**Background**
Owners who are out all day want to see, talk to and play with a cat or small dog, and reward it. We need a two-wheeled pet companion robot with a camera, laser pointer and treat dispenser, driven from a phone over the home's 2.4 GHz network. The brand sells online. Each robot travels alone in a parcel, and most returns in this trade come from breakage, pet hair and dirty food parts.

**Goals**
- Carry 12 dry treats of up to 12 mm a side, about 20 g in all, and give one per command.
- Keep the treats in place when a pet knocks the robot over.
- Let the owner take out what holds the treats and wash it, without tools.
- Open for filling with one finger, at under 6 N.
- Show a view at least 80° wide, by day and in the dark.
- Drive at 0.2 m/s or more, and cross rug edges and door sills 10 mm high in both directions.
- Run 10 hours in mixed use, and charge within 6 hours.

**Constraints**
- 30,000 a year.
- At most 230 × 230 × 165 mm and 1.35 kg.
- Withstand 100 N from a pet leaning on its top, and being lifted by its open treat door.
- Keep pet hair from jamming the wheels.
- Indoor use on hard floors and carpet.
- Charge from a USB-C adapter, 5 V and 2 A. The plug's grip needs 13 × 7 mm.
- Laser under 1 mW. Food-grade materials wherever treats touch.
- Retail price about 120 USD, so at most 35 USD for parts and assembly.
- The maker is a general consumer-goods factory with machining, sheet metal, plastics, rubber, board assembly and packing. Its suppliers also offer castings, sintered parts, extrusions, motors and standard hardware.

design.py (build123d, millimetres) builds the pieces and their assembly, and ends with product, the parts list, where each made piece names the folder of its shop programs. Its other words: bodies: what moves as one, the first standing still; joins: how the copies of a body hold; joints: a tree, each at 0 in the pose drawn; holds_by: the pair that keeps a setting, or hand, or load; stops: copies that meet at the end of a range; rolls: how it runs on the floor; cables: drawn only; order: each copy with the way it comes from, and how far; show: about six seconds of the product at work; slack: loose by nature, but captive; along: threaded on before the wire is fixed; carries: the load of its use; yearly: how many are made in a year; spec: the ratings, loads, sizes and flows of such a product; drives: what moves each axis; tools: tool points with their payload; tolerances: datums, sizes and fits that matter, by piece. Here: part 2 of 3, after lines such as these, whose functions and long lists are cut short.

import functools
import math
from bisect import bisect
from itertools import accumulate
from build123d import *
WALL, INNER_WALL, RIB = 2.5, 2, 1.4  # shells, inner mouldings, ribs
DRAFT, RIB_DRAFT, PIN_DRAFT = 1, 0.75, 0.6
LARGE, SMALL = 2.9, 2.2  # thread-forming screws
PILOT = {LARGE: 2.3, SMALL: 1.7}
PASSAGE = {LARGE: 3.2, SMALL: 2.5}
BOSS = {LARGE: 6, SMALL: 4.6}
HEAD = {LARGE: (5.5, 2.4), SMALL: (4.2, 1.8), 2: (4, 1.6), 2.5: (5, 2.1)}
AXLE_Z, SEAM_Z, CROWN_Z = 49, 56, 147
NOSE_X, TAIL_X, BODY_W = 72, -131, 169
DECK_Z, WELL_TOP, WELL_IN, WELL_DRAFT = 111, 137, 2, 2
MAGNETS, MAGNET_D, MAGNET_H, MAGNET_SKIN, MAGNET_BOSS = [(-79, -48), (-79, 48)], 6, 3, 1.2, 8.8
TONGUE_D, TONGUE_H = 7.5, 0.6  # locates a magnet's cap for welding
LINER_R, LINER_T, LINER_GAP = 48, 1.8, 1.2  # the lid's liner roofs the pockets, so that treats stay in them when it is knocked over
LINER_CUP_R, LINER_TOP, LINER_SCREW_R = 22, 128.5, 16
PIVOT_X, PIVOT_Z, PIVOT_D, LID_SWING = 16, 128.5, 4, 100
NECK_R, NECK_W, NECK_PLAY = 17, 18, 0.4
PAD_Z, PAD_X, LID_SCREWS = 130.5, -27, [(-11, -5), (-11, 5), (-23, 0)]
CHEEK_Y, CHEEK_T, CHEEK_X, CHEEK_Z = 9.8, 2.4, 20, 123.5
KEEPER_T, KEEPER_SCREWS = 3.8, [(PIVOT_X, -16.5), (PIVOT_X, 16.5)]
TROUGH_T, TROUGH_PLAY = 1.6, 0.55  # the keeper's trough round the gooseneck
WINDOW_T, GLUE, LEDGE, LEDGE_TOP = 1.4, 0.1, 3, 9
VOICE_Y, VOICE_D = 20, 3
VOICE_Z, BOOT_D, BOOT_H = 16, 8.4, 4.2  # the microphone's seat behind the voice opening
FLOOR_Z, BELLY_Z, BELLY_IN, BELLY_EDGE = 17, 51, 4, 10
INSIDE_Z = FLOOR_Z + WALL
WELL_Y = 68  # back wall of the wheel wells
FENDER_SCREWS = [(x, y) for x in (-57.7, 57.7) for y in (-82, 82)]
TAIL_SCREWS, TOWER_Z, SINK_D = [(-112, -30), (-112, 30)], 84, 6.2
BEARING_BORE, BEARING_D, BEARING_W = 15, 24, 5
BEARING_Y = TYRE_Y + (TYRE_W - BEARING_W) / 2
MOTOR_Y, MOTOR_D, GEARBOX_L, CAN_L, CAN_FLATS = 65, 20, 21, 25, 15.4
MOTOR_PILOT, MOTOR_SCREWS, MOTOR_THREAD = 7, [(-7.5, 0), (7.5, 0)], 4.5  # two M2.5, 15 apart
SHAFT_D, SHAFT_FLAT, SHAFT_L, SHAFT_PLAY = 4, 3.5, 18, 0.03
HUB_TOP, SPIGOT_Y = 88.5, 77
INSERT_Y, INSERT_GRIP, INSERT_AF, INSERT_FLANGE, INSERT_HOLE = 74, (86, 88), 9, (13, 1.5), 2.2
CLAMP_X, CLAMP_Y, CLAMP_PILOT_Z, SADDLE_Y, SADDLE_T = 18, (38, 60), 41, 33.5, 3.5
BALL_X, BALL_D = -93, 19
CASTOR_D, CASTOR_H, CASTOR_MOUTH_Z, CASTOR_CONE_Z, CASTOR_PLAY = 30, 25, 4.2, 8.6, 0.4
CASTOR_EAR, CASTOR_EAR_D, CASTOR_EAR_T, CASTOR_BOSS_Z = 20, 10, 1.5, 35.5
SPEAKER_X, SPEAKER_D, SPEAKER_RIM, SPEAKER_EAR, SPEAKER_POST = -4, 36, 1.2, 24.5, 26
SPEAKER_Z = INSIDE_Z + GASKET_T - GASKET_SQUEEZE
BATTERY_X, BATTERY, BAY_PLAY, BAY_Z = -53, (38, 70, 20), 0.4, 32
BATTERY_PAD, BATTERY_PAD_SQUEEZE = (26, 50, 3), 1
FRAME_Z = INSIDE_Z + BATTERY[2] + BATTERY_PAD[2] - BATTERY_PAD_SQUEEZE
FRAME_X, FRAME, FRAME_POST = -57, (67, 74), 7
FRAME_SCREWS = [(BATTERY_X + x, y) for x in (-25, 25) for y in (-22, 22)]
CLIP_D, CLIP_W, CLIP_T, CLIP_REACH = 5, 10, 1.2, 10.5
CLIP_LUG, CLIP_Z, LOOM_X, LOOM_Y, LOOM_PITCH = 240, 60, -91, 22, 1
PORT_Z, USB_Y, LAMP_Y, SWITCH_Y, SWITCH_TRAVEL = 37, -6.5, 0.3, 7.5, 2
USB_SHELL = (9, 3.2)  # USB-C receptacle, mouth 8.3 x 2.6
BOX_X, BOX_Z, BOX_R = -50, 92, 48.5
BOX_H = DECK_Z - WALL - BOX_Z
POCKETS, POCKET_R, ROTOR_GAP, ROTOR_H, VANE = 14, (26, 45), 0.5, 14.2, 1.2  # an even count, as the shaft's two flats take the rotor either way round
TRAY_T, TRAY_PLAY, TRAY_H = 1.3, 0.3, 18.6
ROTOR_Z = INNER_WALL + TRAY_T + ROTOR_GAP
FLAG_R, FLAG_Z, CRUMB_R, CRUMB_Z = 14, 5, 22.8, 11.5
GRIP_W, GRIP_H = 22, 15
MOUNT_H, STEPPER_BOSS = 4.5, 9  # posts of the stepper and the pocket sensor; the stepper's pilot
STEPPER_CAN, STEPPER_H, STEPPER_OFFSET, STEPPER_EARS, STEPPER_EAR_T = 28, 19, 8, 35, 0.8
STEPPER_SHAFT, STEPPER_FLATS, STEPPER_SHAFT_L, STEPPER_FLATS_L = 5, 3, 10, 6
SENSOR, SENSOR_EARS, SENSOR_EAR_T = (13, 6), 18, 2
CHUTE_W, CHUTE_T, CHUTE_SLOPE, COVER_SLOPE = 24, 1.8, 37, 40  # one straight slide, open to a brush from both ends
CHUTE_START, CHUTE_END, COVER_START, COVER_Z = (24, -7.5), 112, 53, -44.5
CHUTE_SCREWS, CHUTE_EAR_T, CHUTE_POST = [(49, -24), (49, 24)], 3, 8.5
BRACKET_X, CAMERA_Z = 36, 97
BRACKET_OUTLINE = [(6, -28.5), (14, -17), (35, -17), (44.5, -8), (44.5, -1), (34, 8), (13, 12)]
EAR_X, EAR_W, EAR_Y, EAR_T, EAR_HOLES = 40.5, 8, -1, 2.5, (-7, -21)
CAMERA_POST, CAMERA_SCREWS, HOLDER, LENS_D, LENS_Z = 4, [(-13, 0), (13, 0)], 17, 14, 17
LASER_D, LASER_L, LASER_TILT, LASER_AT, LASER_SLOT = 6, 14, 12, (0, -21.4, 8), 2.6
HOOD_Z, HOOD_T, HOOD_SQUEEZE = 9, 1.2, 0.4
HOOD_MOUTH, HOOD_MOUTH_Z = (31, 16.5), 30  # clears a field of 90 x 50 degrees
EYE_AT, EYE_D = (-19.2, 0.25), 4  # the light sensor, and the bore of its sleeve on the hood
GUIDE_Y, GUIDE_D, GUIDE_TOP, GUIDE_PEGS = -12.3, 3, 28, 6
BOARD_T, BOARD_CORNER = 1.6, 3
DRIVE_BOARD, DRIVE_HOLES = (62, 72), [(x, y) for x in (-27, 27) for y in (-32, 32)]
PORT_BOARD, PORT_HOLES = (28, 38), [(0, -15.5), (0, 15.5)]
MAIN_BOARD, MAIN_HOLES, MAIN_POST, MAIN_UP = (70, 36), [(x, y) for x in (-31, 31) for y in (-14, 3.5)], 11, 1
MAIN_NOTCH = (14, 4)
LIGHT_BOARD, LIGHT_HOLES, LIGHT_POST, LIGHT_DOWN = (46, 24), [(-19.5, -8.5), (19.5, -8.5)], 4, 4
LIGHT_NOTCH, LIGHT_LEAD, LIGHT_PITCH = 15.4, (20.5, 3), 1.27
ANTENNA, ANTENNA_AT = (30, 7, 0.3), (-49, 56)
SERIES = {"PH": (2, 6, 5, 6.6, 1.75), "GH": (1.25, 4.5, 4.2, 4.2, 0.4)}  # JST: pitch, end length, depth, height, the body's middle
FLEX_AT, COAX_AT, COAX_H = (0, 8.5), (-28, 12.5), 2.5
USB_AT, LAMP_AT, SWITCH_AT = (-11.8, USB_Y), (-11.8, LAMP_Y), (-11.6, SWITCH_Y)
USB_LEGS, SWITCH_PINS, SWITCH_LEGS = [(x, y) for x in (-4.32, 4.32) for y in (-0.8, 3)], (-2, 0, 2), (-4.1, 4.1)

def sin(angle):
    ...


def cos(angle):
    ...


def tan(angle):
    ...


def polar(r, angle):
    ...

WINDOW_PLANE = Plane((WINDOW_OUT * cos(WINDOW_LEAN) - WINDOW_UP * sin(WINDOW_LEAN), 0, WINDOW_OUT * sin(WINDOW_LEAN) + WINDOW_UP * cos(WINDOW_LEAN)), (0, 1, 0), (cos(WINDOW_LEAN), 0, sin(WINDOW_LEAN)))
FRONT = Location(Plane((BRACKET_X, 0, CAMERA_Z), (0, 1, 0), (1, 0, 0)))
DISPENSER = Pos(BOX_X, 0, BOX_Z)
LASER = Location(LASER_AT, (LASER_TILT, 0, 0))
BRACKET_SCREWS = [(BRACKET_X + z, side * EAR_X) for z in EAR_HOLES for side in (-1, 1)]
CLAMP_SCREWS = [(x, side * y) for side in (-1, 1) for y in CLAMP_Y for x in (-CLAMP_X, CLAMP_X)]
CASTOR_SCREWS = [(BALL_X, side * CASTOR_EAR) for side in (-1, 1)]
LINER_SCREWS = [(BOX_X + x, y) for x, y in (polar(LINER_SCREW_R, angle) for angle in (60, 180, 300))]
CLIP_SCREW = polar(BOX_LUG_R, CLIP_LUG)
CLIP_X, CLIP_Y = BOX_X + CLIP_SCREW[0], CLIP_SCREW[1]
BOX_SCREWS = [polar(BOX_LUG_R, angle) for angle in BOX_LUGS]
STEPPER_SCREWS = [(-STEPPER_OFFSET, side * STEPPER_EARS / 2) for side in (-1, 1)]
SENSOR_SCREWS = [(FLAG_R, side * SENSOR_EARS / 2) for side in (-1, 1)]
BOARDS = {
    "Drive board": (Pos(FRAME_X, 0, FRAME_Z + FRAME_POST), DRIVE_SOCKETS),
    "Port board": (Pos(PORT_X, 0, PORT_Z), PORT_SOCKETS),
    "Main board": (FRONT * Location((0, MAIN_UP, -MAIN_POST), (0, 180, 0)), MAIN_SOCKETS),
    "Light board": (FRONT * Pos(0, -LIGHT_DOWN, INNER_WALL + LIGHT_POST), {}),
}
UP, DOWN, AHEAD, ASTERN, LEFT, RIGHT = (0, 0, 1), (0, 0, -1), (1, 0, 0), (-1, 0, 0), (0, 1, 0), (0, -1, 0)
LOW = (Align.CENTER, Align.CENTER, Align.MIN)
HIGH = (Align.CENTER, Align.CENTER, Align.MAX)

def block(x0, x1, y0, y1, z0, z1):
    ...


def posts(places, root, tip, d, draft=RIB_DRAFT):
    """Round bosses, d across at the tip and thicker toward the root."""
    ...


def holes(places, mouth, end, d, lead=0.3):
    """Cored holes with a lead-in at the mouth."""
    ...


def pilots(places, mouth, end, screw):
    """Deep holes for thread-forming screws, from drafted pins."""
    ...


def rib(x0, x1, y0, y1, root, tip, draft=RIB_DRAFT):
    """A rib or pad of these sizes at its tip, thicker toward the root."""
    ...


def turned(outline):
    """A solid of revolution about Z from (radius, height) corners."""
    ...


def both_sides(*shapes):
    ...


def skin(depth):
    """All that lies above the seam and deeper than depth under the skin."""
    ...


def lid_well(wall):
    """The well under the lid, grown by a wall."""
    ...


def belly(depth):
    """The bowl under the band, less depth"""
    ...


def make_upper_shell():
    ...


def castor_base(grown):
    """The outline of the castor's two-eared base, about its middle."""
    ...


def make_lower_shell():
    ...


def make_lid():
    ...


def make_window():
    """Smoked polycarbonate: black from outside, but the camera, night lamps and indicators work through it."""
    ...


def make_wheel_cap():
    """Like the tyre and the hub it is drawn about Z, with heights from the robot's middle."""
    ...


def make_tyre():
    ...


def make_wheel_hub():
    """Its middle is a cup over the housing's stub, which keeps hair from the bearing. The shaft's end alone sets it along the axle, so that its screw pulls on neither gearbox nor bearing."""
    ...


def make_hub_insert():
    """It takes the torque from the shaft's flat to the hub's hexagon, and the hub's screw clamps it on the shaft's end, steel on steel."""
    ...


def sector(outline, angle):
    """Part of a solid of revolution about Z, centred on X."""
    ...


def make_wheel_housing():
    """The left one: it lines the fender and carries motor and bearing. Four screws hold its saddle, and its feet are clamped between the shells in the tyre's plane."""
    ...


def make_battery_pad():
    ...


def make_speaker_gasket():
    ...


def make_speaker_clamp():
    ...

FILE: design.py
def make_inner_frame():
    """It covers the battery and carries the drive board and the loom's lower clip."""
    x, y, clip = CLIP_X - FRAME_X, CLIP_Y, CLIP_Z - FRAME_Z
    with BuildPart() as frame:
        with BuildSketch():
            RectangleRounded(*FRAME, 4)
            SlotCenterPoint((x, -FRAME[1] / 2), (x, y), 11)
        extrude(amount=INNER_WALL)
        add([*posts([(x, y)], 1, clip, BOSS[LARGE]), rib(x - 0.6, x + 0.6, y, -32, 1, FRAME_POST - 2)])
        add(pilots([(x, y)], clip, INNER_WALL, LARGE), mode=Mode.SUBTRACT)
        add([rib(-27, 27, at - 0.6, at + 0.6, 1, FRAME_POST - 2) for at in (-32, -11, 11, 32)])
        add([rib(at - 0.6, at + 0.6, -32, 32, 1, FRAME_POST - 2) for at in (-27, -5, 17)])
        add(posts(DRIVE_HOLES, 1, FRAME_POST, BOSS[SMALL] + 0.4))
        for side in (-1, 1):  # cheeks on the battery's long sides
            near = BATTERY_X - FRAME_X + side * (BATTERY[0] / 2 + BAY_PLAY)
            add(rib(near, near + side * RIB, -14, 14, 1, -7))
        add(holes(DRIVE_HOLES, FRAME_POST, 1.2, PILOT[SMALL]) + holes([(u - FRAME_X, v) for u, v in FRAME_SCREWS], INNER_WALL, 0, PASSAGE[LARGE]), mode=Mode.SUBTRACT)
    return frame.part


def gooseneck(y):
    """The arm's side view at a distance from its middle, thinner there by its draft."""
    thin = abs(y) * tan(RIB_DRAFT)
    half, inner, outer, end = PIVOT_D / 2 - thin, NECK_R + thin, NECK_R + PIVOT_D - thin, PAD_X - PIVOT_X + thin
    under, over = PAD_Z - PIVOT_Z + thin, PAD_Z - PIVOT_Z + PIVOT_D - thin
    with BuildSketch(Plane.XZ.offset(-y)) as side:
        with BuildLine():
            ThreePointArc((-half, 0), (0, half), (half, 0))
            Polyline((half, 0), (half, half - outer), (0, -outer))
            ThreePointArc((0, -outer), polar(outer, 225), (-outer, 0))
            Polyline((-outer, 0), (-outer, under), (end, under), (end, over), (-inner, over), (-inner, 0))
            ThreePointArc((-inner, 0), polar(inner, 225), corner := (-half, -math.sqrt(inner**2 - half**2)))
            Line(corner, (-half, 0))
        make_face()
    return side.sketch.face()


def make_hinge_arm():
    """About its pivot."""
    half, pad = PIVOT_D / 2, PAD_Z - PIVOT_Z
    sections = [gooseneck(y) for y in (-NECK_W / 2, 0, NECK_W / 2)]
    with BuildPart() as arm:
        loft(sections, ruled=True)
        reach, r = CHEEK_Y + CHEEK_T + 0.5, half - 0.12
        add(turned([(0, -reach), (r - 0.3, -reach), (r, 0.3 - reach), (r, reach - 0.3), (r - 0.3, reach), (0, reach)]).rotate(Axis.X, 90))
        add(holes([(x - PIVOT_X, y) for x, y in LID_SCREWS], pad - 0.5, pad + PIVOT_D + 0.5, PASSAGE[SMALL], 0), mode=Mode.SUBTRACT)
    return arm.part


def keeper_trough(wall):
    """The room in which the gooseneck swings, grown by a wall, from the keeper's origin."""
    half, floor = NECK_W / 2 + TROUGH_PLAY + wall, PIVOT_Z - NECK_R - PIVOT_D - TROUGH_PLAY - wall - CHEEK_Z
    return rib(-NECK_R - 2 * PIVOT_D + wall, PIVOT_D / 2 + TROUGH_PLAY + wall, -half, half, 0 if wall else 1, floor)


def behind_keeper():
    """What the trough closes against: the well's wall, the deck and the treat box, with their play."""
    box = posts([(BOX_X, 0)], BOX_Z, DECK_Z - 1, 2 * (BOX_R + INNER_WALL), RIB_DRAFT)[0]
    return lid_well(WALL + 0.2).fuse(box).moved(Pos(-PIVOT_X, 0, -CHEEK_Z))


def make_hinge_keeper():
    """Its two prongs shut the hinge's pins into their slots, and its trough shuts the gooseneck's slot off from the inside."""
    places = [(x - PIVOT_X, y) for x, y in KEEPER_SCREWS]
    with BuildPart() as keeper:
        with BuildSketch():
            RectangleRounded(9, 2 * places[1][1] + 7, 2)
            with Locations((3, 0)):
                RectangleRounded(6, NECK_W + 10, 1.2)
        extrude(amount=-KEEPER_T, taper=DRAFT)
        add(keeper_trough(TROUGH_T))
        add([rib(0.2 - PIVOT_D / 2, PIVOT_D / 2 - 0.2, side * (CHEEK_Y + 0.2), side * (CHEEK_Y + CHEEK_T), -1, PIVOT_Z - PIVOT_D / 2 - CHEEK_Z + 0.05) for side in (-1, 1)])
        add([keeper_trough(0), behind_keeper(), *holes(places, -KEEPER_T, 0, PASSAGE[SMALL])], mode=Mode.SUBTRACT)
    return keeper.part


def make_lid_liner():
    """The pockets' roof, with a cup over the rotor's grip; it also keeps the rotor on its shaft."""
    foot, roof = BOX_Z + ROTOR_Z + ROTOR_H + LINER_GAP, LINER_TOP - LINER_T
    lean, top = (roof - foot) * tan(2 * DRAFT), foot + LINER_T
    places = [(x - BOX_X, y) for x, y in LINER_SCREWS]
    with BuildPart() as liner:
        add(turned([(0, roof), (LINER_CUP_R - lean - LINER_T, roof), (LINER_CUP_R - LINER_T, foot), (LINER_R, foot), (LINER_R - 0.1, top + 2), (LINER_R - RIB, top + 2), (LINER_R - RIB - 0.1, top),
                    (LINER_CUP_R, top), (LINER_CUP_R - lean, LINER_TOP), (0, LINER_TOP)]))
        with PolarLocations(0, 6, 30):
            add(rib(LINER_CUP_R - 1, LINER_R - 1, -0.5, 0.5, top - 0.5, top + 1.8))
        add(posts(places, roof + 0.5, LINER_TOP + 1.2, BOSS[SMALL] + 2.8))  # sockets for the lid's posts
        add(holes(places, LINER_TOP + 1.2, LINER_TOP, BOSS[SMALL] + 0.3) + holes(places, roof, LINER_TOP, PASSAGE[SMALL]), mode=Mode.SUBTRACT)
    return liner.part


def make_magnet_cap():
    with BuildPart() as cap:
        add(posts([(0, 0)], MAGNET_SKIN, 0, MAGNET_BOSS - 0.1, 3))
        inner, outer, top = MAGNET_D / 2 + 0.05, TONGUE_D / 2 - 0.03, MAGNET_SKIN + TONGUE_H
        add(turned([(inner, MAGNET_SKIN), (outer, MAGNET_SKIN), (outer - 0.1, top), (inner + 0.1, top)]))
    return cap.part


def drop_hole(grown, z0, z1):
    """One pocket's pitch wide, grown by a wall."""
    inner, outer, half = POCKET_R[0] - 0.5 - grown, POCKET_R[1] + 0.5 + grown, 180 / POCKETS
    wedge = sector([(0, z0), (2 * outer, z0), (2 * outer, z1), (0, z1)], 2 * half).moved(Pos(-grown / sin(half), 0))
    return wedge & sector([(inner, z0 - 1), (outer, z0 - 1), (outer, z1 + 1), (inner, z1 + 1)], 90)


def make_treat_tray():
    """All that the treats touch on their way round; it lifts out with the rotor for washing, and its spout clocks it in the box."""
    floor, outer, lean = INNER_WALL + TRAY_T, BOX_R - TRAY_PLAY, 0.2
    with BuildPart() as tray:
        add(turned([(CRUMB_R, INNER_WALL), (outer, INNER_WALL), (outer + lean, TRAY_H), (outer + lean - VANE, TRAY_H), (outer - VANE, floor),
                    (CRUMB_R + TRAY_T, floor), (CRUMB_R + TRAY_T - 0.1, CRUMB_Z), (CRUMB_R + 0.1, CRUMB_Z)]))
        add(drop_hole(VANE, 0, INNER_WALL))
        add(drop_hole(0, -1, floor + 0.5), mode=Mode.SUBTRACT)
    return tray.part


def make_treat_box():
    floor, r = INNER_WALL, BOX_R + INNER_WALL - 0.3
    with BuildPart() as box:
        with BuildSketch():
            Circle(r + 0.3)
            for (x, y), width in [(at, 9) for at in (*BOX_SCREWS, CLIP_SCREW)] + [(at, 8) for at in CHUTE_SCREWS]:
                SlotCenterPoint((0.9 * x, 0.9 * y), (x, y), width)
        extrude(amount=floor)
        add(turned([(BOX_R, floor), (r + 0.3, floor), (r + 0.1, BOX_H), (BOX_R + 0.2, BOX_H)]))
        add(posts([(0, 0)], 1, 0.2 - MOUNT_H, STEPPER_BOSS + 3.2) + posts(STEPPER_SCREWS, 1, FLAG_Z, BOSS[LARGE] + 0.5))
        add(posts(STEPPER_SCREWS, 1, -MOUNT_H, BOSS[LARGE] + 1) + posts(SENSOR_SCREWS, 1, -MOUNT_H, BOSS[SMALL]) + posts(CHUTE_SCREWS, 1, CHUTE_POST, BOSS[SMALL]))
        add(posts([CLIP_SCREW], 1, CHUTE_POST, BOSS[LARGE]))
        add(drop_hole(VANE + TRAY_PLAY, -1, floor + 0.5), mode=Mode.SUBTRACT)
        with BuildSketch():
            with Locations((FLAG_R, 0)):
                RectangleRounded(SENSOR[0] + 0.6, SENSOR[1] + 0.6, 0.5)
        extrude(amount=floor, mode=Mode.SUBTRACT)
        add(posts([(0, 0)], -MOUNT_H, floor / 2, STEPPER_BOSS + 0.1) + holes([(0, 0)], 0.2 - MOUNT_H, floor, STEPPER_BOSS + 0.1, 0.4), mode=Mode.SUBTRACT)
        add(holes(BOX_SCREWS, 0, floor, PASSAGE[LARGE]) + pilots(STEPPER_SCREWS, -MOUNT_H, FLAG_Z, LARGE), mode=Mode.SUBTRACT)
        add(holes(SENSOR_SCREWS, -MOUNT_H, 0.8, PILOT[SMALL]) + pilots(CHUTE_SCREWS, 0, CHUTE_POST, SMALL) + pilots([CLIP_SCREW], 0, CHUTE_POST, LARGE), mode=Mode.SUBTRACT)
    return box.part


def make_pocket_rotor():
    """Thirteen pockets can hold treats while the fourteenth stands over the drop hole."""
    foot, (inner, outer) = ROTOR_Z, POCKET_R
    top, lean, seat = foot + ROTOR_H, ROTOR_H * tan(RIB_DRAFT), STEPPER_SHAFT_L - STEPPER_FLATS_L - MOUNT_H
    disc = top - INNER_WALL
    with BuildPart() as rotor:
        add(turned([(outer, foot), (outer + VANE, foot), (outer + VANE + lean, top), (outer - lean, top)]))
        add(turned([(inner - VANE, foot), (inner, foot), (inner + lean, top), (0, top), (0, seat), (4.1, seat), (4.1 + lean, disc), (inner - VANE - lean, disc)]))
        with PolarLocations(0, POCKETS, 180 / POCKETS):
            add(rib(inner - 0.5, outer + 0.5, -VANE / 2, VANE / 2, top, foot))
        add(turned([(FLAG_R - VANE / 2, FLAG_Z), (FLAG_R + VANE / 2, FLAG_Z), (FLAG_R + VANE / 2 + 0.2, disc + 1), (FLAG_R - VANE / 2 - 0.2, disc + 1)]))
        with PolarLocations(0, POCKETS, 180 / POCKETS):  # gaps between the flags that the sensor counts
            add(rib(FLAG_R - 2, FLAG_R + 2, -1.5, 1.5, FLAG_Z - 1, FLAG_Z + 5.5, DRAFT), mode=Mode.SUBTRACT)
        with PolarLocations(0, 6, 30):
            add(rib(3.5, inner - 0.8, -0.5, 0.5, disc + 1, disc - 3.5))
        add(rib(-GRIP_W / 2, GRIP_W / 2, -0.8, 0.8, top - 1, top + GRIP_H))  # grip
        fillet(rotor.edges().filter_by(Axis.Y).group_by(Axis.Z)[-1], 4)
        with BuildSketch(Plane.XY.offset(seat)):  # slips onto the stepper's flats, so that it lifts out for washing
            Circle(STEPPER_SHAFT / 2 + 0.05)
            Rectangle(STEPPER_FLATS + 0.1, STEPPER_SHAFT + 1, mode=Mode.INTERSECT)
        extrude(amount=STEPPER_FLATS_L + 0.3, mode=Mode.SUBTRACT)
        add(posts([(0, 0)], seat + STEPPER_FLATS_L, disc, STEPPER_FLATS - 0.5, DRAFT), mode=Mode.SUBTRACT)
        add(rib(-1.4, 1.4, -2, 2, seat, seat + 0.5, 35), mode=Mode.SUBTRACT)
    return rotor.part


def chute_floor(below=0):
    """The side view of the chute's floor, or of a line so far below it."""
    x, z = CHUTE_START
    return [(at, z - below / cos(CHUTE_SLOPE) - (at - x) * tan(CHUTE_SLOPE)) for at in (x - below, CHUTE_END)]


def chute_rim(above=0):
    """The side view of the chute's rim, from its front end back to the top, or of a line so far above it."""
    shift = above * tan(COVER_SLOPE / 2)
    return [(CHUTE_END, COVER_Z + above), (COVER_START - COVER_Z / tan(COVER_SLOPE) + shift, COVER_Z + above), (COVER_START + shift, above)]


def across(outline, half):
    """A side view extruded to both sides."""
    return Solid.extrude(Face(Wire.make_polygon([(x, -half, z) for x, z in outline])), (0, 2 * half, 0))


def chute_sides(wall):
    return rib(0, 2 * NOSE_X, -CHUTE_W / 2 - wall, CHUTE_W / 2 + wall, 5, FLOOR_Z - BOX_Z - 5)


def chin():
    """What lies outside the chin: the chute reaches through the outlet, so that no crumb falls into the hull."""
    return block(NOSE_X - 26, NOSE_X + 5, -30, 30, FLOOR_Z - 8, BELLY_Z - 5).cut(belly(0.3)).moved(DISPENSER.inverse())


def make_chute():
    x = CHUTE_START[0]
    with BuildPart() as chute:
        add(across([(x - CHUTE_T - 0.1, 0), *chute_floor(CHUTE_T), *chute_rim()], CHUTE_W) & chute_sides(CHUTE_T))
        with BuildSketch():
            with Locations((CHUTE_SCREWS[0][0], 0)):
                SlotCenterToCenter(2 * CHUTE_SCREWS[1][1], 8, rotation=90)
        extrude(amount=-CHUTE_EAR_T)
        add(across([(x - 0.1, 1), *chute_floor(), (CHUTE_END, 1)], CHUTE_W) & chute_sides(0), mode=Mode.SUBTRACT)
        add([chin(), *holes(CHUTE_SCREWS, -CHUTE_EAR_T, 0, PASSAGE[SMALL])], mode=Mode.SUBTRACT)
    return chute.part


def make_chute_cover():
    start = BOX_R + INNER_WALL + 0.5
    with BuildPart() as cover:
        add(across([(start, 0), *chute_rim()[::-1], *chute_rim(CHUTE_T), (start, CHUTE_T)], CHUTE_W) & chute_sides(CHUTE_T))
        x0, x1 = COVER_START + 5, COVER_START + 48
        tongue = [(x, (COVER_START - x) * tan(COVER_SLOPE) + up) for x, up in ((x0, 1), (x0, -2), (x1, -2), (x1, 1))]
        add(across(tongue, CHUTE_W).intersect(chute_sides(-0.15).cut(chute_sides(-1.25))))  # tongues that locate it for welding
    return cover.part


def laser_trough():
    """The laser's bed, open downward, with room for its glue."""
    with BuildPart() as trough:
        with BuildSketch(LASER):
            Circle(LASER_D / 2 + 0.04)
            Trapezoid(LASER_D + 0.08 + 60 * tan(DRAFT), 30, 90 - DRAFT, align=(Align.CENTER, Align.MAX))
        extrude(amount=LASER_L)
    return trough.part


def laser_slot():
    """Open to the bracket's edge, so that the laser's lead is laid in with its plug on."""
    return rib(-LASER_SLOT / 2, LASER_SLOT / 2, BRACKET_OUTLINE[0][1] - 2, LASER_AT[1] + LASER_SLOT / 2, -1, LASER_AT[2] + 1, DRAFT)


def make_camera_bracket():
    t = INNER_WALL
    main_posts = [(x, y + MAIN_UP) for x, y in MAIN_HOLES]
    light_posts = [(x, y - LIGHT_DOWN) for x, y in LIGHT_HOLES]
    mouth = LASER_AT[2] + 8
    with BuildPart() as bracket:
        with BuildSketch() as plate:
            Polygon(*BRACKET_OUTLINE, *[(-x, y) for x, y in BRACKET_OUTLINE[::-1]], align=None)
            fillet(plate.vertices().filter_by(lambda v: abs(v.X) < EAR_X), 2)
            RectangleRounded(HOLDER + 0.5, HOLDER + 0.5, 0.5, mode=Mode.SUBTRACT)
            with Locations((LIGHT_LEAD[0], LIGHT_LEAD[1] - LIGHT_DOWN)):
                SlotOverall(10, 4.5, rotation=90, mode=Mode.SUBTRACT)
        extrude(amount=t)
        add(posts(CAMERA_SCREWS, 1, -CAMERA_POST, BOSS[SMALL]) + posts(main_posts, 1, -MAIN_POST, BOSS[SMALL]) + posts(light_posts, 1, t + LIGHT_POST, BOSS[SMALL]))
        add(rib(-LASER_D / 2 - 1.7, LASER_D / 2 + 1.7, LASER_AT[1] - 4.6, 0, 1, mouth).split(Plane(LASER * Location((0, LASER_D / 2 + 1.2, 0), (90, 0, 0)))))
        add([rib(x - 0.55, x + 0.55, main_posts[0][1], main_posts[1][1], 1, 3 - MAIN_POST) for x, _ in main_posts[::2]])
        with BuildSketch(Plane.XZ.offset(-EAR_Y)):  # ears for the shell's posts
            with Locations((-EAR_X, 0), (EAR_X, 0)):
                Rectangle(EAR_W, -EAR_HOLES[1], align=(Align.CENTER, Align.MAX))
            with Locations((-EAR_X, EAR_HOLES[1]), (EAR_X, EAR_HOLES[1])):
                Circle(EAR_W / 2)
            with Locations([(x, z) for x in (-EAR_X, EAR_X) for z in EAR_HOLES]):
                Circle(PASSAGE[LARGE] / 2, mode=Mode.SUBTRACT)
        extrude(amount=EAR_T)
        add(holes(CAMERA_SCREWS, -CAMERA_POST, t, PILOT[SMALL]) + pilots(main_posts, -MAIN_POST, -1, SMALL) + holes(light_posts, t + LIGHT_POST, 0, PILOT[SMALL]), mode=Mode.SUBTRACT)
        add([laser_trough(), laser_slot()], mode=Mode.SUBTRACT)
    return bracket.part


def hood_funnel(wall):
    """The room inside the lens hood, grown by a wall: a collar on the lens that flares to an oblong mouth."""
    d = LENS_D - 0.2 + 2 * wall
    with BuildPart() as funnel:
        with BuildSketch(Plane.XY.offset(HOOD_Z - (wall == 0)), Plane.XY.offset(LENS_Z)):
            RectangleRounded(d, d, d / 2 - 0.15)
        with BuildSketch(Plane.XY.offset(HOOD_MOUTH_Z)):
            RectangleRounded(HOOD_MOUTH[0] + 2 * wall, HOOD_MOUTH[1] + 2 * wall, 1 + wall)
        loft(ruled=True)
    return funnel.part


def hood_front():
    return skin(WINDOW_T - HOOD_SQUEEZE).moved(FRONT.inverse())


def eye_sleeve(wall):
    """The room round the light sensor, from the light board forward, grown by a wall."""
    foot = INNER_WALL + LIGHT_POST + BOARD_T - 0.2
    return posts([EYE_AT], HOOD_MOUTH_Z, foot - (wall == 0), EYE_D + 2 * wall, PIN_DRAFT)[0]


def hood_blank():
    """Funnel, sleeve and the web between them, before their rooms and the window are cut."""
    web = rib(EYE_AT[0], -LENS_D / 2 + 1, EYE_AT[1] - HOOD_T / 2, EYE_AT[1] + HOOD_T / 2, HOOD_MOUTH_Z - 1, HOOD_Z + 0.3, PIN_DRAFT)
    return hood_funnel(HOOD_T).fuse(eye_sleeve(HOOD_T), web)


def make_lens_hood():
    """It grips the lens and sleeves the light sensor, and both lips bear on the window, so that the night lamps reach neither."""
    with BuildPart() as hood:
        add(hood_blank())
        add([hood_funnel(0), eye_sleeve(0)], mode=Mode.SUBTRACT)
        add(hood_front(), mode=Mode.INTERSECT)
    return hood.part


def make_light_guide():
    """From the face of the light board."""
    pegs = [(-GUIDE_PEGS, 0), (GUIDE_PEGS, 0)]
    with BuildPart() as guide:
        with BuildSketch(Plane.XY.offset(1.6)):
            SlotCenterToCenter(2 * GUIDE_PEGS, GUIDE_D + 1)
        extrude(amount=1.4)
        add(posts([(0, 0)], 2.5, GUIDE_TOP - INNER_WALL - LIGHT_POST - BOARD_T, GUIDE_D, DRAFT) + posts(pegs, 2, 0, 2.6) + posts(pegs, 1, -BOARD_T, 1.5, 0.1))
    return guide.part


def make_microphone_boot():
    with BuildPart() as boot:
        add(turned([(2.9, 0), (BOOT_D / 2, 0), (BOOT_D / 2, BOOT_H - 0.4), (BOOT_D / 2 - 0.4, BOOT_H), (1, BOOT_H), (1, 3), (2.9, 3)]))
    return boot.part


def bare_board(size, places, cut_outs=()):
    with BuildPart() as board:
        with BuildSketch():
            RectangleRounded(*size, BOARD_CORNER)
            with Locations(places):
                Circle(PASSAGE[SMALL] / 2, mode=Mode.SUBTRACT)
            for outline in cut_outs:
                add(outline, mode=Mode.SUBTRACT)
        extrude(amount=BOARD_T)
    return board.part


def make_drive_board():
    return bare_board(DRIVE_BOARD, DRIVE_HOLES)


def make_port_board():
    switch, usb = Location(SWITCH_AT, 270), Location(USB_AT, 270)
    legs = [switch * Pos(x, 0) * Circle(0.45) for x in SWITCH_PINS] + [switch * Pos(x, 0) * Circle(0.75) for x in SWITCH_LEGS]
    return bare_board(PORT_BOARD, PORT_HOLES, legs + [usb * Pos(*at) * SlotOverall(1.2, 0.6, rotation=90) for at in USB_LEGS])


def make_main_board():
    return bare_board(MAIN_BOARD, MAIN_HOLES, [Pos(0, MAIN_BOARD[1] / 2) * RectangleRounded(MAIN_NOTCH[0], 2 * MAIN_NOTCH[1], 1)])


def make_light_board():
    notch = Pos(0, LIGHT_DOWN + LIGHT_BOARD[1] / 2) * SlotCenterToCenter(LIGHT_BOARD[1], LIGHT_NOTCH, rotation=90)
    return bare_board(LIGHT_BOARD, LIGHT_HOLES, [notch, *(Pos(x, GUIDE_Y + LIGHT_DOWN) * Circle(0.8) for x in (-GUIDE_PEGS, GUIDE_PEGS))])


# Bought pieces


def make_screw(d, length):
    """Pan head with a cross recess; thread-forming ones are pointed."""
    (across_head, high), point = HEAD[d], 0.8 * d if d in PILOT else 0.25
    tip = 0.1 * d if d in PILOT else d / 2 - point
    with BuildPart() as screw:
        add(turned([(0, -length), (tip, -length), (d / 2, point - length), (d / 2, 0), (across_head / 2, 0), (across_head / 2, 0.55 * high), (0.33 * across_head, high), (0, high)]))
        with Locations((0, 0, high)):
            for turn in (0, 90):
                Box(0.5 * across_head, 0.12 * across_head, 1.1 * high, rotation=(0, 0, turn), mode=Mode.SUBTRACT)
    return screw.part


def make_bearing_ring(bore, outside):
    with BuildPart() as bearing_ring:
        Cylinder(outside / 2, BEARING_W, align=LOW)
        Cylinder(bore / 2, BEARING_W, align=LOW, mode=Mode.SUBTRACT)
        chamfer(bearing_ring.edges().filter_by(GeomType.CIRCLE).filter_by(lambda e: round(2 * e.radius, 1) in (BEARING_BORE, BEARING_D)), 0.3)
    return bearing_ring.part


def make_gearmotor():
    """From the gearbox's face; the shaft points to +Z."""
    end = -GEARBOX_L - CAN_L
    with BuildPart() as motor:
        Cylinder(MOTOR_D / 2, GEARBOX_L, align=HIGH)
        chamfer(motor.edges().filter_by(GeomType.CIRCLE), 0.3)
        Cylinder(MOTOR_PILOT / 2, 0.6, align=LOW)
        add(holes(MOTOR_SCREWS, 0, -MOTOR_THREAD, 2.5, 0), mode=Mode.SUBTRACT)
        with BuildSketch(Plane.XY.offset(-GEARBOX_L)):
            Circle(MOTOR_D / 2 - 0.1)
            Rectangle(CAN_FLATS, MOTOR_D, mode=Mode.INTERSECT)
        extrude(amount=-CAN_L)
        with Locations((0, 0, end)):
            Cylinder(3, 1.5, align=HIGH)  # rear bearing
        with Locations((-5, 0, end), (5, 0, end)):
            Box(0.5, 2, 2.8, align=HIGH)  # terminals
        Cylinder(SHAFT_D / 2 + 0.03, 12, mode=Mode.SUBTRACT)
    return motor.part


def make_gearmotor_shaft():
    with BuildPart() as shaft:
        with Locations((0, 0, -5.9)):
            Cylinder(SHAFT_D / 2, SHAFT_L + 5.9, align=LOW)
        chamfer(shaft.faces().sort_by(Axis.Z)[-1].edges(), 0.3)
        add([block(-SHAFT_D, SHAFT_D, SHAFT_FLAT - SHAFT_D / 2, SHAFT_D, 2, SHAFT_L), *holes([(0, 0)], SHAFT_L, SHAFT_L - 7.5, 2, 0)], mode=Mode.SUBTRACT)
    return shaft.part

def make_stepper():
    """From the ears' face; the can lies toward -X."""
    with BuildPart() as motor:
        with Locations((-STEPPER_OFFSET, 0, 0)):
            Cylinder(STEPPER_CAN / 2, STEPPER_H, align=HIGH)
        fillet(motor.edges().group_by(Axis.Z)[0], 0.8)
        with BuildSketch():
            with Locations((-STEPPER_OFFSET, 0)):
                SlotCenterToCenter(STEPPER_EARS, 7, rotation=90)
            with Locations(STEPPER_SCREWS):
                Circle(2.1, mode=Mode.SUBTRACT)
        extrude(amount=-STEPPER_EAR_T)
        Cylinder(STEPPER_BOSS / 2, 1.5, align=LOW)
        add(block(-STEPPER_OFFSET - 17, -STEPPER_OFFSET, -7.3, 7.3, 1 - STEPPER_H, -1.5))  # wire cover
        Cylinder(STEPPER_SHAFT / 2 + 0.05, 12, mode=Mode.SUBTRACT)
    return motor.part


def make_stepper_shaft():
    with BuildPart() as shaft:
        with Locations((0, 0, -5.5)):
            Cylinder(STEPPER_SHAFT / 2, STEPPER_SHAFT_L + 5.5, align=LOW)
        add(both_sides(block(STEPPER_FLATS / 2, 5, -5, 5, STEPPER_SHAFT_L - STEPPER_FLATS_L, STEPPER_SHAFT_L)), mode=Mode.SUBTRACT)
    return shaft.part


def make_pocket_sensor():
    """From its flange's face."""
    with BuildPart() as sensor:
        with BuildSketch():
            SlotCenterToCenter(SENSOR_EARS, SENSOR[1], rotation=90)
            with Locations((0, -SENSOR_EARS / 2), (0, SENSOR_EARS / 2)):
                Circle(PASSAGE[SMALL] / 2, mode=Mode.SUBTRACT)
        extrude(amount=-SENSOR_EAR_T)
        with Locations((0, 0, -4)):
            Box(*SENSOR, 18, align=LOW)
        with Locations((0, 0, MOUNT_H + FLAG_Z - 1.5)):
            Box(4, SENSOR[1], 10, align=LOW, mode=Mode.SUBTRACT)
    return sensor.part


def make_ball_socket():
    """The castor's steel cup and base, from the floor; the small balls and the felt seal inside are left out"""
    mouth = math.sqrt(CASTOR_MOUTH_Z * (BALL_D - CASTOR_MOUTH_Z)) + 0.8
    with BuildPart() as socket:
        with BuildSketch(Plane.XY.offset(CASTOR_H)):
            add(castor_base(0))
            with Locations((0, -CASTOR_EAR), (0, CASTOR_EAR)):
                Circle(PASSAGE[LARGE] / 2 + 0.1, mode=Mode.SUBTRACT)
        extrude(amount=-CASTOR_EAR_T)
        add(turned([(0, CASTOR_MOUTH_Z), (mouth, CASTOR_MOUTH_Z), (CASTOR_D / 2 - 0.2, CASTOR_CONE_Z), (CASTOR_D / 2 - 0.2, CASTOR_H - 1), (0, CASTOR_H - 1)]))
        with Locations((0, 0, BALL_D / 2)):
            Sphere(BALL_D / 2 + 0.05, mode=Mode.SUBTRACT)
    return socket.part


def make_loom_clip():
    """Closed, from its screw hole; the loom runs along X."""
    r = CLIP_D / 2 + CLIP_T
    with BuildPart() as clip:
        with BuildSketch():
            SlotCenterPoint((0, CLIP_REACH / 2), (0, 0), CLIP_W)
            with Locations((0, CLIP_REACH)):
                Rectangle(CLIP_W, CLIP_W, align=(Align.CENTER, Align.MIN), mode=Mode.SUBTRACT)
            Circle(PASSAGE[LARGE] / 2 + 0.1, mode=Mode.SUBTRACT)
        extrude(amount=2 * CLIP_T)
        with Locations(Location((0, CLIP_REACH, r), (0, 90, 0))):
            Cylinder(r, CLIP_W)
            Cylinder(CLIP_D / 2, CLIP_W, mode=Mode.SUBTRACT)
    return clip.part


def make_antenna_socket():
    """U.FL."""
    with BuildPart() as socket:
        Box(2.6, 2.6, 0.35, align=LOW)
        Cylinder(1, 1.25, align=LOW)
    return socket.part


def make_antenna_plug():
    """U.FL, as it sits on its socket; the lead leaves toward -X."""
    with BuildPart() as plug:
        with Locations((0, 0, 0.45)):
            Cylinder(1.45, COAX_H - 0.45, align=LOW)
        add(block(-3.4, 0, -0.9, 0.9, 0.9, COAX_H - 0.1))
        Cylinder(0.99, 1.25, align=LOW, mode=Mode.SUBTRACT)
    return plug.part


def make_ball():
    with BuildPart() as ball:
        Sphere(BALL_D / 2)
    return ball.part


def make_magnet():
    with BuildPart() as magnet:
        Cylinder(MAGNET_D / 2, MAGNET_H, align=LOW)
        chamfer(magnet.edges().filter_by(GeomType.CIRCLE), 0.2)
    return magnet.part


def make_battery():
    """Two 18650 cells side by side, sleeved with their protection board."""
    with BuildPart() as pack:
        with BuildSketch(Plane.XZ):
            with Locations((0, BATTERY[2] / 2)):
                RectangleRounded(BATTERY[0], BATTERY[2], 8.5)
        extrude(amount=BATTERY[1] / 2, both=True)
        chamfer(pack.faces().filter_by(Axis.Y).edges(), 0.8)
    return pack.part


def make_speaker():
    """Basket, magnet and cone in one; the sound leaves toward +Z."""
    r = SPEAKER_D / 2
    with BuildPart() as speaker:
        add(turned([(r, 0), (r - 2.4, 0), (r - 2.4, -0.5), (r - 4, -0.5), (5.8, -2.2), (0, -0.8), (0, -5.5), (7.5, -5.5), (8, -5), (8, -3.5), (r - 3.1, -3.5), (r - 2.7, -SPEAKER_RIM), (r, -SPEAKER_RIM)]))
        with Locations((11.2, 0, -3.5)):
            Box(5.5, 6, 0.8, align=HIGH)  # terminals
    return speaker.part


def make_camera():
    """Sensor board, holder with its switched infrared filter, and M12 lens."""
    with BuildPart() as camera:
        with BuildSketch(Plane.XY.offset(-CAMERA_POST)):
            RectangleRounded(32, 22, 1.5)
            with Locations(CAMERA_SCREWS):
                Circle(PASSAGE[SMALL] / 2, mode=Mode.SUBTRACT)
        extrude(amount=-1.2)
        with BuildSketch(Plane.XY.offset(-CAMERA_POST)):
            RectangleRounded(HOLDER, HOLDER, 1.5)
        extrude(amount=9)
        add(turned([(0, 4), (6, 4), (6, HOOD_Z), (LENS_D / 2, HOOD_Z), (LENS_D / 2, LENS_Z - 0.4), (LENS_D / 2 - 0.4, LENS_Z), (5, LENS_Z), (3.5, LENS_Z - 1.2), (0, LENS_Z - 0.6)]))
        add(block(-7, 7, 3, 8, -CAMERA_POST - 2.8, -CAMERA_POST - 1))  # socket of the flat cable
    return camera.part


def make_laser():
    with BuildPart() as laser:
        Cylinder(LASER_D / 2, LASER_L, align=LOW)
        chamfer(laser.edges().filter_by(GeomType.CIRCLE), 0.3)
        add(holes([(0, 0)], LASER_L, LASER_L - 1, 2.5), mode=Mode.SUBTRACT)
    return laser.part


def make_microphone():
    with BuildPart() as capsule:
        Cylinder(3, 2.9, align=LOW)
        fillet(capsule.edges().group_by(Axis.Z)[-1], 0.25)
        with Locations((-1.1, 0, 0), (1.1, 0, 0)):
            Cylinder(0.65, 0.2, align=HIGH)  # solder pads
    return capsule.part


def make_antenna():
    with BuildPart() as foil:
        Box(*ANTENNA, align=HIGH)
    return foil.part


def make_usb_socket():
    """USB-C receptacle; its mouth faces -Y."""
    with BuildPart() as usb:
        with BuildSketch(Plane.XZ):
            with Locations((0, USB_SHELL[1] / 2)):
                RectangleRounded(*USB_SHELL, 1.4)
        extrude(amount=3.4, both=True)
        with BuildSketch(Plane.XZ.offset(3.4)):
            with Locations((0, USB_SHELL[1] / 2)):
                RectangleRounded(8.3, 2.6, 1.2)
                Rectangle(6.7, 0.7, mode=Mode.SUBTRACT)
        extrude(amount=-6.2, mode=Mode.SUBTRACT)
        with Locations([(x, y, 0.2) for x, y in USB_LEGS]):
            Box(0.25, 0.8, 2.4)
    return usb.part


def make_switch_body():
    with BuildPart() as body:
        Box(8.6, 4.5, 4.4, align=LOW)
        with Locations((0, -2.25, 2.2)):
            Box(2.2 + SWITCH_TRAVEL, 2, 1.7, mode=Mode.SUBTRACT)
        with Locations([(x, 0, -1.2) for x in SWITCH_PINS]):
            Box(0.6, 0.4, 4)
        with Locations([(x, 0, -1) for x in SWITCH_LEGS]):
            Box(0.3, 1.1, 4)
    return body.part


def make_switch_lever():
    with BuildPart() as lever:
        with Locations((-SWITCH_TRAVEL / 2, -1.3, 2.2)):
            Box(2, 4.95, 1.5, align=(Align.CENTER, Align.MAX, Align.CENTER))
    return lever.part


def make_plug(series, pins, grip=0.02):
    """A keyed JST housing as it sits in its socket, which grips it by its ends."""
    pitch, ends, depth, high, middle = SERIES[series]
    half = (pitch * (pins - 1) + ends + grip) / 2 - 1.1
    with BuildPart() as plug:
        add(block(-half, half, middle - depth / 2 + 0.8, middle + depth / 2 - 0.8, 1.2, high + 1.6))
        add(block(-0.6, 0.6, middle, middle + depth / 2, 2.5, high + 1.6))  # key
        add(block(-half - 0.6, half + 0.6, middle - depth / 2 + 0.8, middle + depth / 2, high + 0.6, high + 1.6))  # grip
    return plug.part


def make_socket(series, pins):
    pitch, ends, depth, high, middle = SERIES[series]
    with BuildPart() as socket:
        with Locations((0, middle)):
            Box(pitch * (pins - 1) + ends, depth, high, align=LOW)
        add(make_plug(series, pins, 0), mode=Mode.SUBTRACT)
    return socket.part


# Places of the copies
WHEELS = [Rot(0, 0, turn) * Location((0, 0, AXLE_Z), (-90, 0, 0)) for turn in (180, 0)]  # right, left
SIDES = [Rot(0, 0, 180), Rot(0, 0, 0)]
UPWARD = Rot(180, 0, 0)
CLIPS = [Pos(CLIP_X, CLIP_Y, CLIP_Z), Location((CLIP_X, CLIP_Y, BOX_Z), (0, 180, 0))]  # lower, upper
MICROPHONE = Location(WINDOW_PLANE) * Pos(0, VOICE_Y, VOICE_Z - BOOT_H)
DRIVE, PORT, MAIN, LIGHT = (place * Pos(0, 0, BOARD_T) for place, _ in BOARDS.values())
SEATS = {name: ((series, pins), place * Location((x, y, BOARD_T), (0, 0, turn))) for place, sockets in BOARDS.values() for name, (series, pins, x, y, turn) in sockets.items()}
KINDS = sorted({kind for kind, _ in SEATS.values()})


def seats(*kind):
    return [place for its, place in SEATS.values() if its == kind]


if __name__ == "__main__":
    hub, insert, tyre, cap, housing, clip = make_wheel_hub(), make_hub_insert(), make_tyre(), make_wheel_cap(), make_wheel_housing(), make_loom_clip()
    gearmotor, gearmotor_shaft, magnet, magnet_cap = make_gearmotor(), make_gearmotor_shaft(), make_magnet(), make_magnet_cap()
    inner_ring, outer_ring = make_bearing_ring(BEARING_BORE, 17.9), make_bearing_ring(18.4, BEARING_D)
    shell_screw, long_screw, large_screw = make_screw(LARGE, 16), make_screw(LARGE, 13), make_screw(LARGE, 9.5)
    slim_screw, small_screw, hub_screw, motor_screw = make_screw(SMALL, 9.5), make_screw(SMALL, 6.5), make_screw(2, 12), make_screw(2.5, 6)
    socket, plug = {kind: make_socket(*kind) for kind in KINDS}, {kind: make_plug(*kind) for kind in KINDS}
    assembly = Compound(children=[
        Location() * make_lower_shell(),  # Lower shell-1
        Location() * make_upper_shell(),  # Upper shell-1
        *[Pos(x, y, z - WALL) * UPWARD * shell_screw for places, z in ((FENDER_SCREWS, SEAM_Z), (TAIL_SCREWS, TOWER_Z)) for x, y in places],  # Shell screw
        Location(WINDOW_PLANE) * make_window(),  # Window-1
        Location() * make_lid(),  # Lid-1
        Pos(PIVOT_X, 0, PIVOT_Z) * make_hinge_arm(),  # Hinge arm-1
        *[Pos(x, y, PAD_Z) * UPWARD * slim_screw for x, y in LID_SCREWS],  # Lid screw
        Pos(BOX_X, 0) * make_lid_liner(),  # Lid liner-1
        *[Pos(x, y, LINER_TOP - LINER_T) * UPWARD * slim_screw for x, y in LINER_SCREWS],  # Liner screw
        Pos(PIVOT_X, 0, CHEEK_Z) * make_hinge_keeper(),  # Hinge keeper-1
        *[Pos(x, y, CHEEK_Z - KEEPER_T) * UPWARD * slim_screw for x, y in KEEPER_SCREWS],  # Keeper screw
        *[Pos(x, y, z) * magnet for z in (DECK_Z + MAGNET_SKIN, DECK_Z - MAGNET_SKIN - MAGNET_H) for x, y in MAGNETS],  # Magnet
        *[Pos(x, y, DECK_Z) * magnet_cap for x, y in MAGNETS],  # Magnet cap
        *[wheel * hub for wheel in WHEELS],  # Wheel hub
        *[wheel * insert for wheel in WHEELS],  # Hub insert
        *[wheel * tyre for wheel in WHEELS],  # Tyre
        *[wheel * cap for wheel in WHEELS],  # Wheel cap
        *[wheel * Pos(0, 0, HUB_TOP + INSERT_FLANGE[1]) * hub_screw for wheel in WHEELS],  # Hub screw
        *[wheel * Pos(0, 0, MOTOR_Y) * gearmotor for wheel in WHEELS],  # Gearmotor
        *[wheel * Pos(0, 0, MOTOR_Y) * gearmotor_shaft for wheel in WHEELS],  # Gearmotor shaft
        *[wheel * Pos(0, 0, BEARING_Y) * inner_ring for wheel in WHEELS],  # Bearing inner ring
        *[wheel * Pos(0, 0, BEARING_Y) * outer_ring for wheel in WHEELS],  # Bearing outer ring
        *[side * housing for side in SIDES],  # Wheel housing
        *[wheel * Pos(x, y, WELL_Y) * motor_screw for wheel in WHEELS for x, y in MOTOR_SCREWS],  # Motor screw
        *[Pos(x, y, SEAM_Z + SADDLE_T) * long_screw for x, y in CLAMP_SCREWS],  # Housing screw
        Pos(BALL_X, 0, BALL_D / 2) * make_ball(),  # Ball-1
        Pos(BALL_X, 0, 0) * make_ball_socket(),  # Ball socket-1
        *[Pos(x, y, CASTOR_H - CASTOR_EAR_T) * UPWARD * large_screw for x, y in CASTOR_SCREWS],  # Ball socket screw
        Pos(SPEAKER_X, 0, INSIDE_Z) * make_speaker_gasket(),  # Speaker gasket-1
        Location((SPEAKER_X, 0, SPEAKER_Z), (0, 180, 0)) * make_speaker(),  # Speaker-1
        Pos(SPEAKER_X, 0, SPEAKER_Z) * make_speaker_clamp(),  # Speaker clamp-1
        *[Pos(SPEAKER_X, y, SPEAKER_POST + INNER_WALL) * small_screw for y in (-SPEAKER_EAR, SPEAKER_EAR)],  # Speaker screw
        Pos(BATTERY_X, 0, INSIDE_Z) * make_battery(),  # Battery-1
        Pos(BATTERY_X, 0, FRAME_Z - BATTERY_PAD[2]) * make_battery_pad(),  # Battery pad-1
        Pos(FRAME_X, 0, FRAME_Z) * make_inner_frame(),  # Inner frame-1
        *[Pos(x, y, FRAME_Z + INNER_WALL) * large_screw for x, y in FRAME_SCREWS],  # Frame screw
        BOARDS["Drive board"][0] * make_drive_board(),  # Drive board-1
        *[DRIVE * Pos(x, y) * small_screw for x, y in DRIVE_HOLES],  # Drive board screw
        *[place * clip for place in CLIPS],  # Loom clip
        *[place * Pos(0, 0, 2 * CLIP_T) * large_screw for place in CLIPS],  # Clip screw
        BOARDS["Port board"][0] * make_port_board(),  # Port board-1
        *[PORT * Pos(x, y) * small_screw for x, y in PORT_HOLES],  # Port board screw
        PORT * Location(USB_AT, 270) * make_usb_socket(),  # USB socket-1
        PORT * Location(SWITCH_AT, 270) * make_switch_body(),  # Power switch-1
        PORT * Location(SWITCH_AT, 270) * make_switch_lever(),  # Switch lever-1
        DISPENSER * make_treat_box(),  # Treat box-1
        *[DISPENSER * Pos(x, y) * UPWARD * large_screw for x, y in BOX_SCREWS],  # Box screw
        DISPENSER * make_treat_tray(),  # Treat tray-1
        DISPENSER * make_pocket_rotor(),  # Pocket rotor-1
        DISPENSER * Pos(0, 0, -MOUNT_H) * make_stepper(),  # Stepper-1
        DISPENSER * Pos(0, 0, -MOUNT_H) * make_stepper_shaft(),  # Stepper shaft-1
        *[DISPENSER * Pos(x, y, -MOUNT_H - STEPPER_EAR_T) * UPWARD * large_screw for x, y in STEPPER_SCREWS],  # Stepper screw
        DISPENSER * Pos(FLAG_R, 0, -MOUNT_H) * make_pocket_sensor(),  # Pocket sensor-1
        *[DISPENSER * Pos(x, y, -MOUNT_H - SENSOR_EAR_T) * UPWARD * small_screw for x, y in SENSOR_SCREWS],  # Sensor screw
        DISPENSER * make_chute(),  # Chute-1
        DISPENSER * make_chute_cover(),  # Chute cover-1
        *[DISPENSER * Pos(x, y, -CHUTE_EAR_T) * UPWARD * slim_screw for x, y in CHUTE_SCREWS],  # Chute screw
        FRONT * make_camera_bracket(),  # Camera bracket-1
        *[Pos(x, y, CAMERA_Z + EAR_Y - EAR_T) * UPWARD * large_screw for x, y in BRACKET_SCREWS],  # Bracket screw
        FRONT * make_camera(),  # Camera-1
        *[FRONT * Pos(x, y, -CAMERA_POST - 1.2) * UPWARD * small_screw for x, y in CAMERA_SCREWS],  # Camera screw
        FRONT * make_lens_hood(),  # Lens hood-1
        FRONT * LASER * make_laser(),  # Laser-1
        BOARDS["Main board"][0] * make_main_board(),  # Main board-1
        *[MAIN * Pos(x, y) * small_screw for x, y in MAIN_HOLES],  # Main board screw
        BOARDS["Light board"][0] * make_light_board(),  # Light board-1
        *[LIGHT * Pos(x, y) * small_screw for x, y in LIGHT_HOLES],  # Light board screw
        LIGHT * Pos(0, GUIDE_Y + LIGHT_DOWN) * make_light_guide(),  # Light guide-1
        MICROPHONE * make_microphone_boot(),  # Microphone boot-1
        MICROPHONE * Pos(0, 0, 0.1) * make_microphone(),  # Microphone-1
        Pos(*ANTENNA_AT, DECK_Z - WALL) * make_antenna(),  # Antenna-1
        MAIN * Pos(*COAX_AT) * make_antenna_socket(),  # Antenna socket-1
        MAIN * Location(COAX_AT, 90) * make_antenna_plug(),  # Antenna plug-1
        *[place * socket["PH", 2] for place in seats("PH", 2)],  # Socket PH2
        *[place * socket["PH", 4] for place in seats("PH", 4)],  # Socket PH4
        *[place * socket["PH", 5] for place in seats("PH", 5)],  # Socket PH5
        *[place * socket["GH", 2] for place in seats("GH", 2)],  # Socket GH2
        *[place * socket["GH", 3] for place in seats("GH", 3)],  # Socket GH3
        *[place * socket["GH", 5] for place in seats("GH", 5)],  # Socket GH5
        *[place * socket["GH", 6] for place in seats("GH", 6)],  # Socket GH6
        *[place * socket["GH", 7] for place in seats("GH", 7)],  # Socket GH7
        *[place * plug["PH", 2] for place in seats("PH", 2)],  # Plug PH2
        *[place * plug["PH", 4] for place in seats("PH", 4)],  # Plug PH4
        *[place * plug["PH", 5] for place in seats("PH", 5)],  # Plug PH5
        *[place * plug["GH", 2] for place in seats("GH", 2)],  # Plug GH2
        *[place * plug["GH", 3] for place in seats("GH", 3)],  # Plug GH3
        *[place * plug["GH", 5] for place in seats("GH", 5)],  # Plug GH5
        *[place * plug["GH", 6] for place in seats("GH", 6)],  # Plug GH6
        *[place * plug["GH", 7] for place in seats("GH", 7)],  # Plug GH7
    ])


def copies(name, count):
    return [f"{name}-{k + 1}" for k in range(count)]


def seated(what, name):
    """The copy of a socket or plug, by the name of its seat."""
    series, pins = kind = SEATS[name][0]
    return f"{what} {series}{pins}-{[other for other, (its, _) in SEATS.items() if its == kind].index(name) + 1}"


def made(name, material, finish):
    return {name: {"folder": name.lower().replace(" ", "_"), "material": material, "finish": finish}}


def put(names, way, travel=40):
    return {"put": [names] if isinstance(names, str) else names, "from": list(way), "travel": travel}


def group(name, first, *steps):
    return {"group": name, "steps": [{"put": [first]}, *steps]}


def cable(d, colour, corners):
    """A cable along straight runs whose corners are rounded, to four diameters where the runs allow."""
    corners = [Vector(p) for p in corners]
    runs = [b - a for a, b in zip(corners, corners[1:])]
    way = [(corners[0], runs[0])]
    for corner, come, go in zip(corners[1:], runs, runs[1:]):
        back = min(4 * d * tan(come.get_angle(go) / 2) + 0.3, 0.48 * come.length * (1 + (come is runs[0])), 0.48 * go.length * (1 + (go is runs[-1])))
        way += [(corner - come.normalized() * back, come), (corner + go.normalized() * back, go)]
    way.append((corners[-1], runs[-1]))
    return {"d": d, "finish": f"{colour} plastic", "through": [["body", [round(v, 2) for v in at], [round(v, 3) for v in run.normalized()]] for at, run in way]}


def lead(d, colours, name, stub, corners, terminals, pitch):
    """The wires of a plug: they leave it by a straight stub and run by the corners to a row of terminals along a plane's x."""
    (series, pins), seat = SEATS[name]
    plug_pitch, _, _, high, middle = SERIES[series]
    start = Plane(seat * Pos(0, middle, high + 1.6))
    way = [start.origin, start.origin + start.z_dir * stub, *map(Vector, corners), terminals.origin]
    row, far_row = start.x_dir * plug_pitch, terminals.x_dir * math.copysign(pitch, start.x_dir.dot(terminals.x_dir) + 0.01)
    spreads = [row + (far_row - row) * min(max((k - 1) / (len(way) - 3), 0), 1) for k in range(len(way))]
    return [cable(d, colour, [at + spread * (k - (pins - 1) / 2) for at, spread in zip(way, spreads)]) for k, colour in enumerate(colours.split())]


def bundled(corners, offset):
    """The corners of one wire of a bundle, which lies off the bundle's middle by offset at its start."""
    corners = [Vector(p) for p in corners]
    runs = [(b - a).normalized() for a, b in zip(corners, corners[1:])]
    way = [corners[0] + offset]
    for corner, come, go in zip(corners[1:], runs, runs[1:] + runs[-1:]):
        mitre = offset - come * (offset.dot(go) / (1 + come.dot(go)))
        way.append(corner + mitre)
        offset = mitre - go * mitre.dot(go)
    return way


def loom_lead(d, colours, name, places, before, after, terminals, pitch):
    """Wires from a plug of the drive board, through the lower clip, a fold behind the stepper and the upper clip, to a row of terminals; places: where each lies in the loom."""
    (series, pins), start = SEATS[name][0], plug_face(name)
    low, high = ((clip * Pos(0, CLIP_REACH, CLIP_D / 2 + CLIP_T)).position for clip in CLIPS)
    fold = [low + (CLIP_W + 2, 0, 0), (LOOM_X, low.Y, low.Z), (LOOM_X, LOOM_Y, low.Z), (LOOM_X, LOOM_Y, high.Z - 8), (LOOM_X + 1.5, high.Y, high.Z), high + (CLIP_W + 4, 0, 0)]
    wires = []
    for k, (colour, (row, column)) in enumerate(zip(colours.split(), places)):
        pin, end = (at.origin + at.x_dir * step * (k - (pins - 1) / 2) for at, step in ((start, SERIES[series][0]), (terminals, pitch)))
        offset = Vector(0, column + row / 2, row * sin(60)) * LOOM_PITCH
        way = bundled(fold + after, offset)
        rise = Vector(pin.X, pin.Y, low.Z + offset.Z + before)
        turn = Vector(max(pin.X, way[0].X + 8), way[0].Y, way[0].Z)
        wires.append(cable(d, colour, [pin, rise, turn, *way[1:], end + terminals.z_dir * 8, end]))
    return wires


def plug_face(name):
    (series, _), seat = SEATS[name]
    return Plane(seat * Pos(0, SERIES[series][4], SERIES[series][3] + 1.6))


def harness():
    """All leads"""
    terminal_y = MOTOR_Y - GEARBOX_L - CAN_L - 2.8
    row = lambda at, along: Plane(at, along, (0, 0, 1))
    port, main, lights = plug_face("Port lead").origin, plug_face("Main").origin, plug_face("Lights").origin
    laser, microphone = Plane(FRONT * LASER), Plane(MICROPHONE * Pos(0, 0, -0.1))
    lamp_pads, flex, coax = ((board * Pos(*at)).position for board, at in ((BOARDS["Light board"][0], LIGHT_LEAD), (MAIN, FLEX_AT), (MAIN * Pos(0, -3.4, 1.65), COAX_AT)))
    wires = []
    for side, name in ((-1, "Right motor"), (1, "Left motor")):
        top = plug_face(name).origin
        for colour, pin, x, y, rise in (("red", -1, -5, 11, -19), ("black", 1, 5, 8.5, -15)):
            at = top + (0, side * pin, 0)
            wires.append(cable(1.2, colour, [at, at + (0, 0, 7 + pin), (rise, at.Y, at.Z + 7 + pin), (rise, side * y, AXLE_Z), (x, side * y, AXLE_Z), (x, side * terminal_y, AXLE_Z)]))
    wires += lead(0.8, "red black", "Speaker", 6, [(SPEAKER_X - 11.2, 0, 62)], row((SPEAKER_X - 11.2, 0, SPEAKER_Z + 4.3), (0, 1, 0)), 3)
    wires += lead(1.3, "black black white red red", "Battery", 7, [(-72, 43, 65), (-58, 43, 36)], row((-58, BATTERY[1] / 2, 36), (1, 0, 0)), 1.6)
    wires += lead(1.2, "red black yellow white", "Port", 7, [(port.X, 8, 65), port + (0, 0, 6)], plug_face("Port lead"), SERIES["PH"][0])
    # These three are taped into one loom, with 150 between its clips: enough to lay the top upturned beside the base, and clear of seam and towers when shut
    wires += loom_lead(0.9, "blue pink yellow orange red", "Stepper", [(0, k) for k in range(-2, 3)], 7, [(-63, -22, 73), (-83, -16, 73)], Plane((BOX_X - STEPPER_OFFSET - 17, 0, 73), LEFT, ASTERN), 1)
    wires += loom_lead(0.8, "red black yellow", "Sensor", [(1, k) for k in range(-2, 1)], 3, [(-44, -22, 76)], Plane((-38, 0, BOX_Z - MOUNT_H - 4), AHEAD, DOWN), 1.25)
    wires += loom_lead(0.9, "white blue black red yellow green", "Harness", [(-1, k) for k in range(-1, 3)] + [(-2, 1), (-2, 0)], 2, [(-30, -36, 80), (-8, -28, 80)], plug_face("Main"), SERIES["GH"][0])
    wires += lead(0.8, "red black", "Laser", 7, [(9, -31, 76), (32, -31, 76), laser.origin - (12.5, 0, 0)], laser, 1)
    # The microphone's lead hangs below its socket, so that it is plugged in last, from the open underside
    wires += lead(0.8, "red black", "Microphone", 7, [(8, 31, 70), (-3, 31.5, 70), (-3, 31.5, 104), (12, 24, 104), (14, 24, 117.8), (28, 17, 117.8), (28.5, 4, 117.8), microphone.origin - microphone.z_dir * 3.5], microphone, 2.2)
    for k, colour in enumerate("white blue green orange yellow black red".split(), -3):
        at, pad = lights + (0, k * SERIES["GH"][0], 0), lamp_pads + (0, 0, k * LIGHT_PITCH)
        wires.append(cable(0.8, colour, [at, at - (10, 0, 0), (6, at.Y, 65), (28, at.Y, 65), (28, at.Y, pad.Z), (34, pad.Y, pad.Z), pad]))
    wires.append(cable(0.3, "white", [(30, 0, CAMERA_Z + 8), (30, 0, 113), (flex.X - 1.5, 0, 113), (flex.X - 1.5, 0, flex.Z), flex]))
    wires.append(cable(1.1, "black", [coax, coax - (0, 0, 7), (6, 33, 101), (-2, 45, 103), (-20, 56, 103), (ANTENNA_AT[0] + 13, ANTENNA_AT[1], 103), (ANTENNA_AT[0] + 13, ANTENNA_AT[1], DECK_Z - WALL - ANTENNA[2])]))
    return wires


FACING, BEHIND, BEAM = (tuple(round(v, 4) for v in way) for way in (WINDOW_PLANE.z_dir, -WINDOW_PLANE.z_dir, Plane(FRONT * LASER).z_dir))
WHITE, BLACK, NATURAL = "#f2f3f1 plastic", "black plastic", "#e6e4da plastic"
GEARMOTOR = "gear motor 20 mm, 3 to 6 V, 156:1, 55 rpm at 3.7 V, stall 0.33 N m 1.2 A, D shaft 4 mm, two M2.5 in its face"
CASTOR = "ball castor 19, base flange with 2 screws, stainless ball on a bed of small balls, felt seal, 50 kg"
STEPPER = "geared stepper motor 28BYJ-48, 5 V 0.2 A, 64:1, 0.034 N m"
SWITCH = "slide switch SPDT, 8.6 x 4.4, 2 mm travel, lever 4, right angle"
SCREWS = {"2.9x16": ["Shell"], "2.9x13": ["Housing"], "2.9x9.5": ["Frame", "Box", "Stepper", "Bracket", "Ball socket", "Clip"], "2.2x9.5": ["Lid", "Liner", "Keeper", "Chute"],
          "2.2x6.5": ["Speaker", "Sensor", "Camera", "Drive board", "Port board", "Main board", "Light board"]}

product = {
    "name": "Two-wheeled pet companion robot",
    "yearly": 30000,
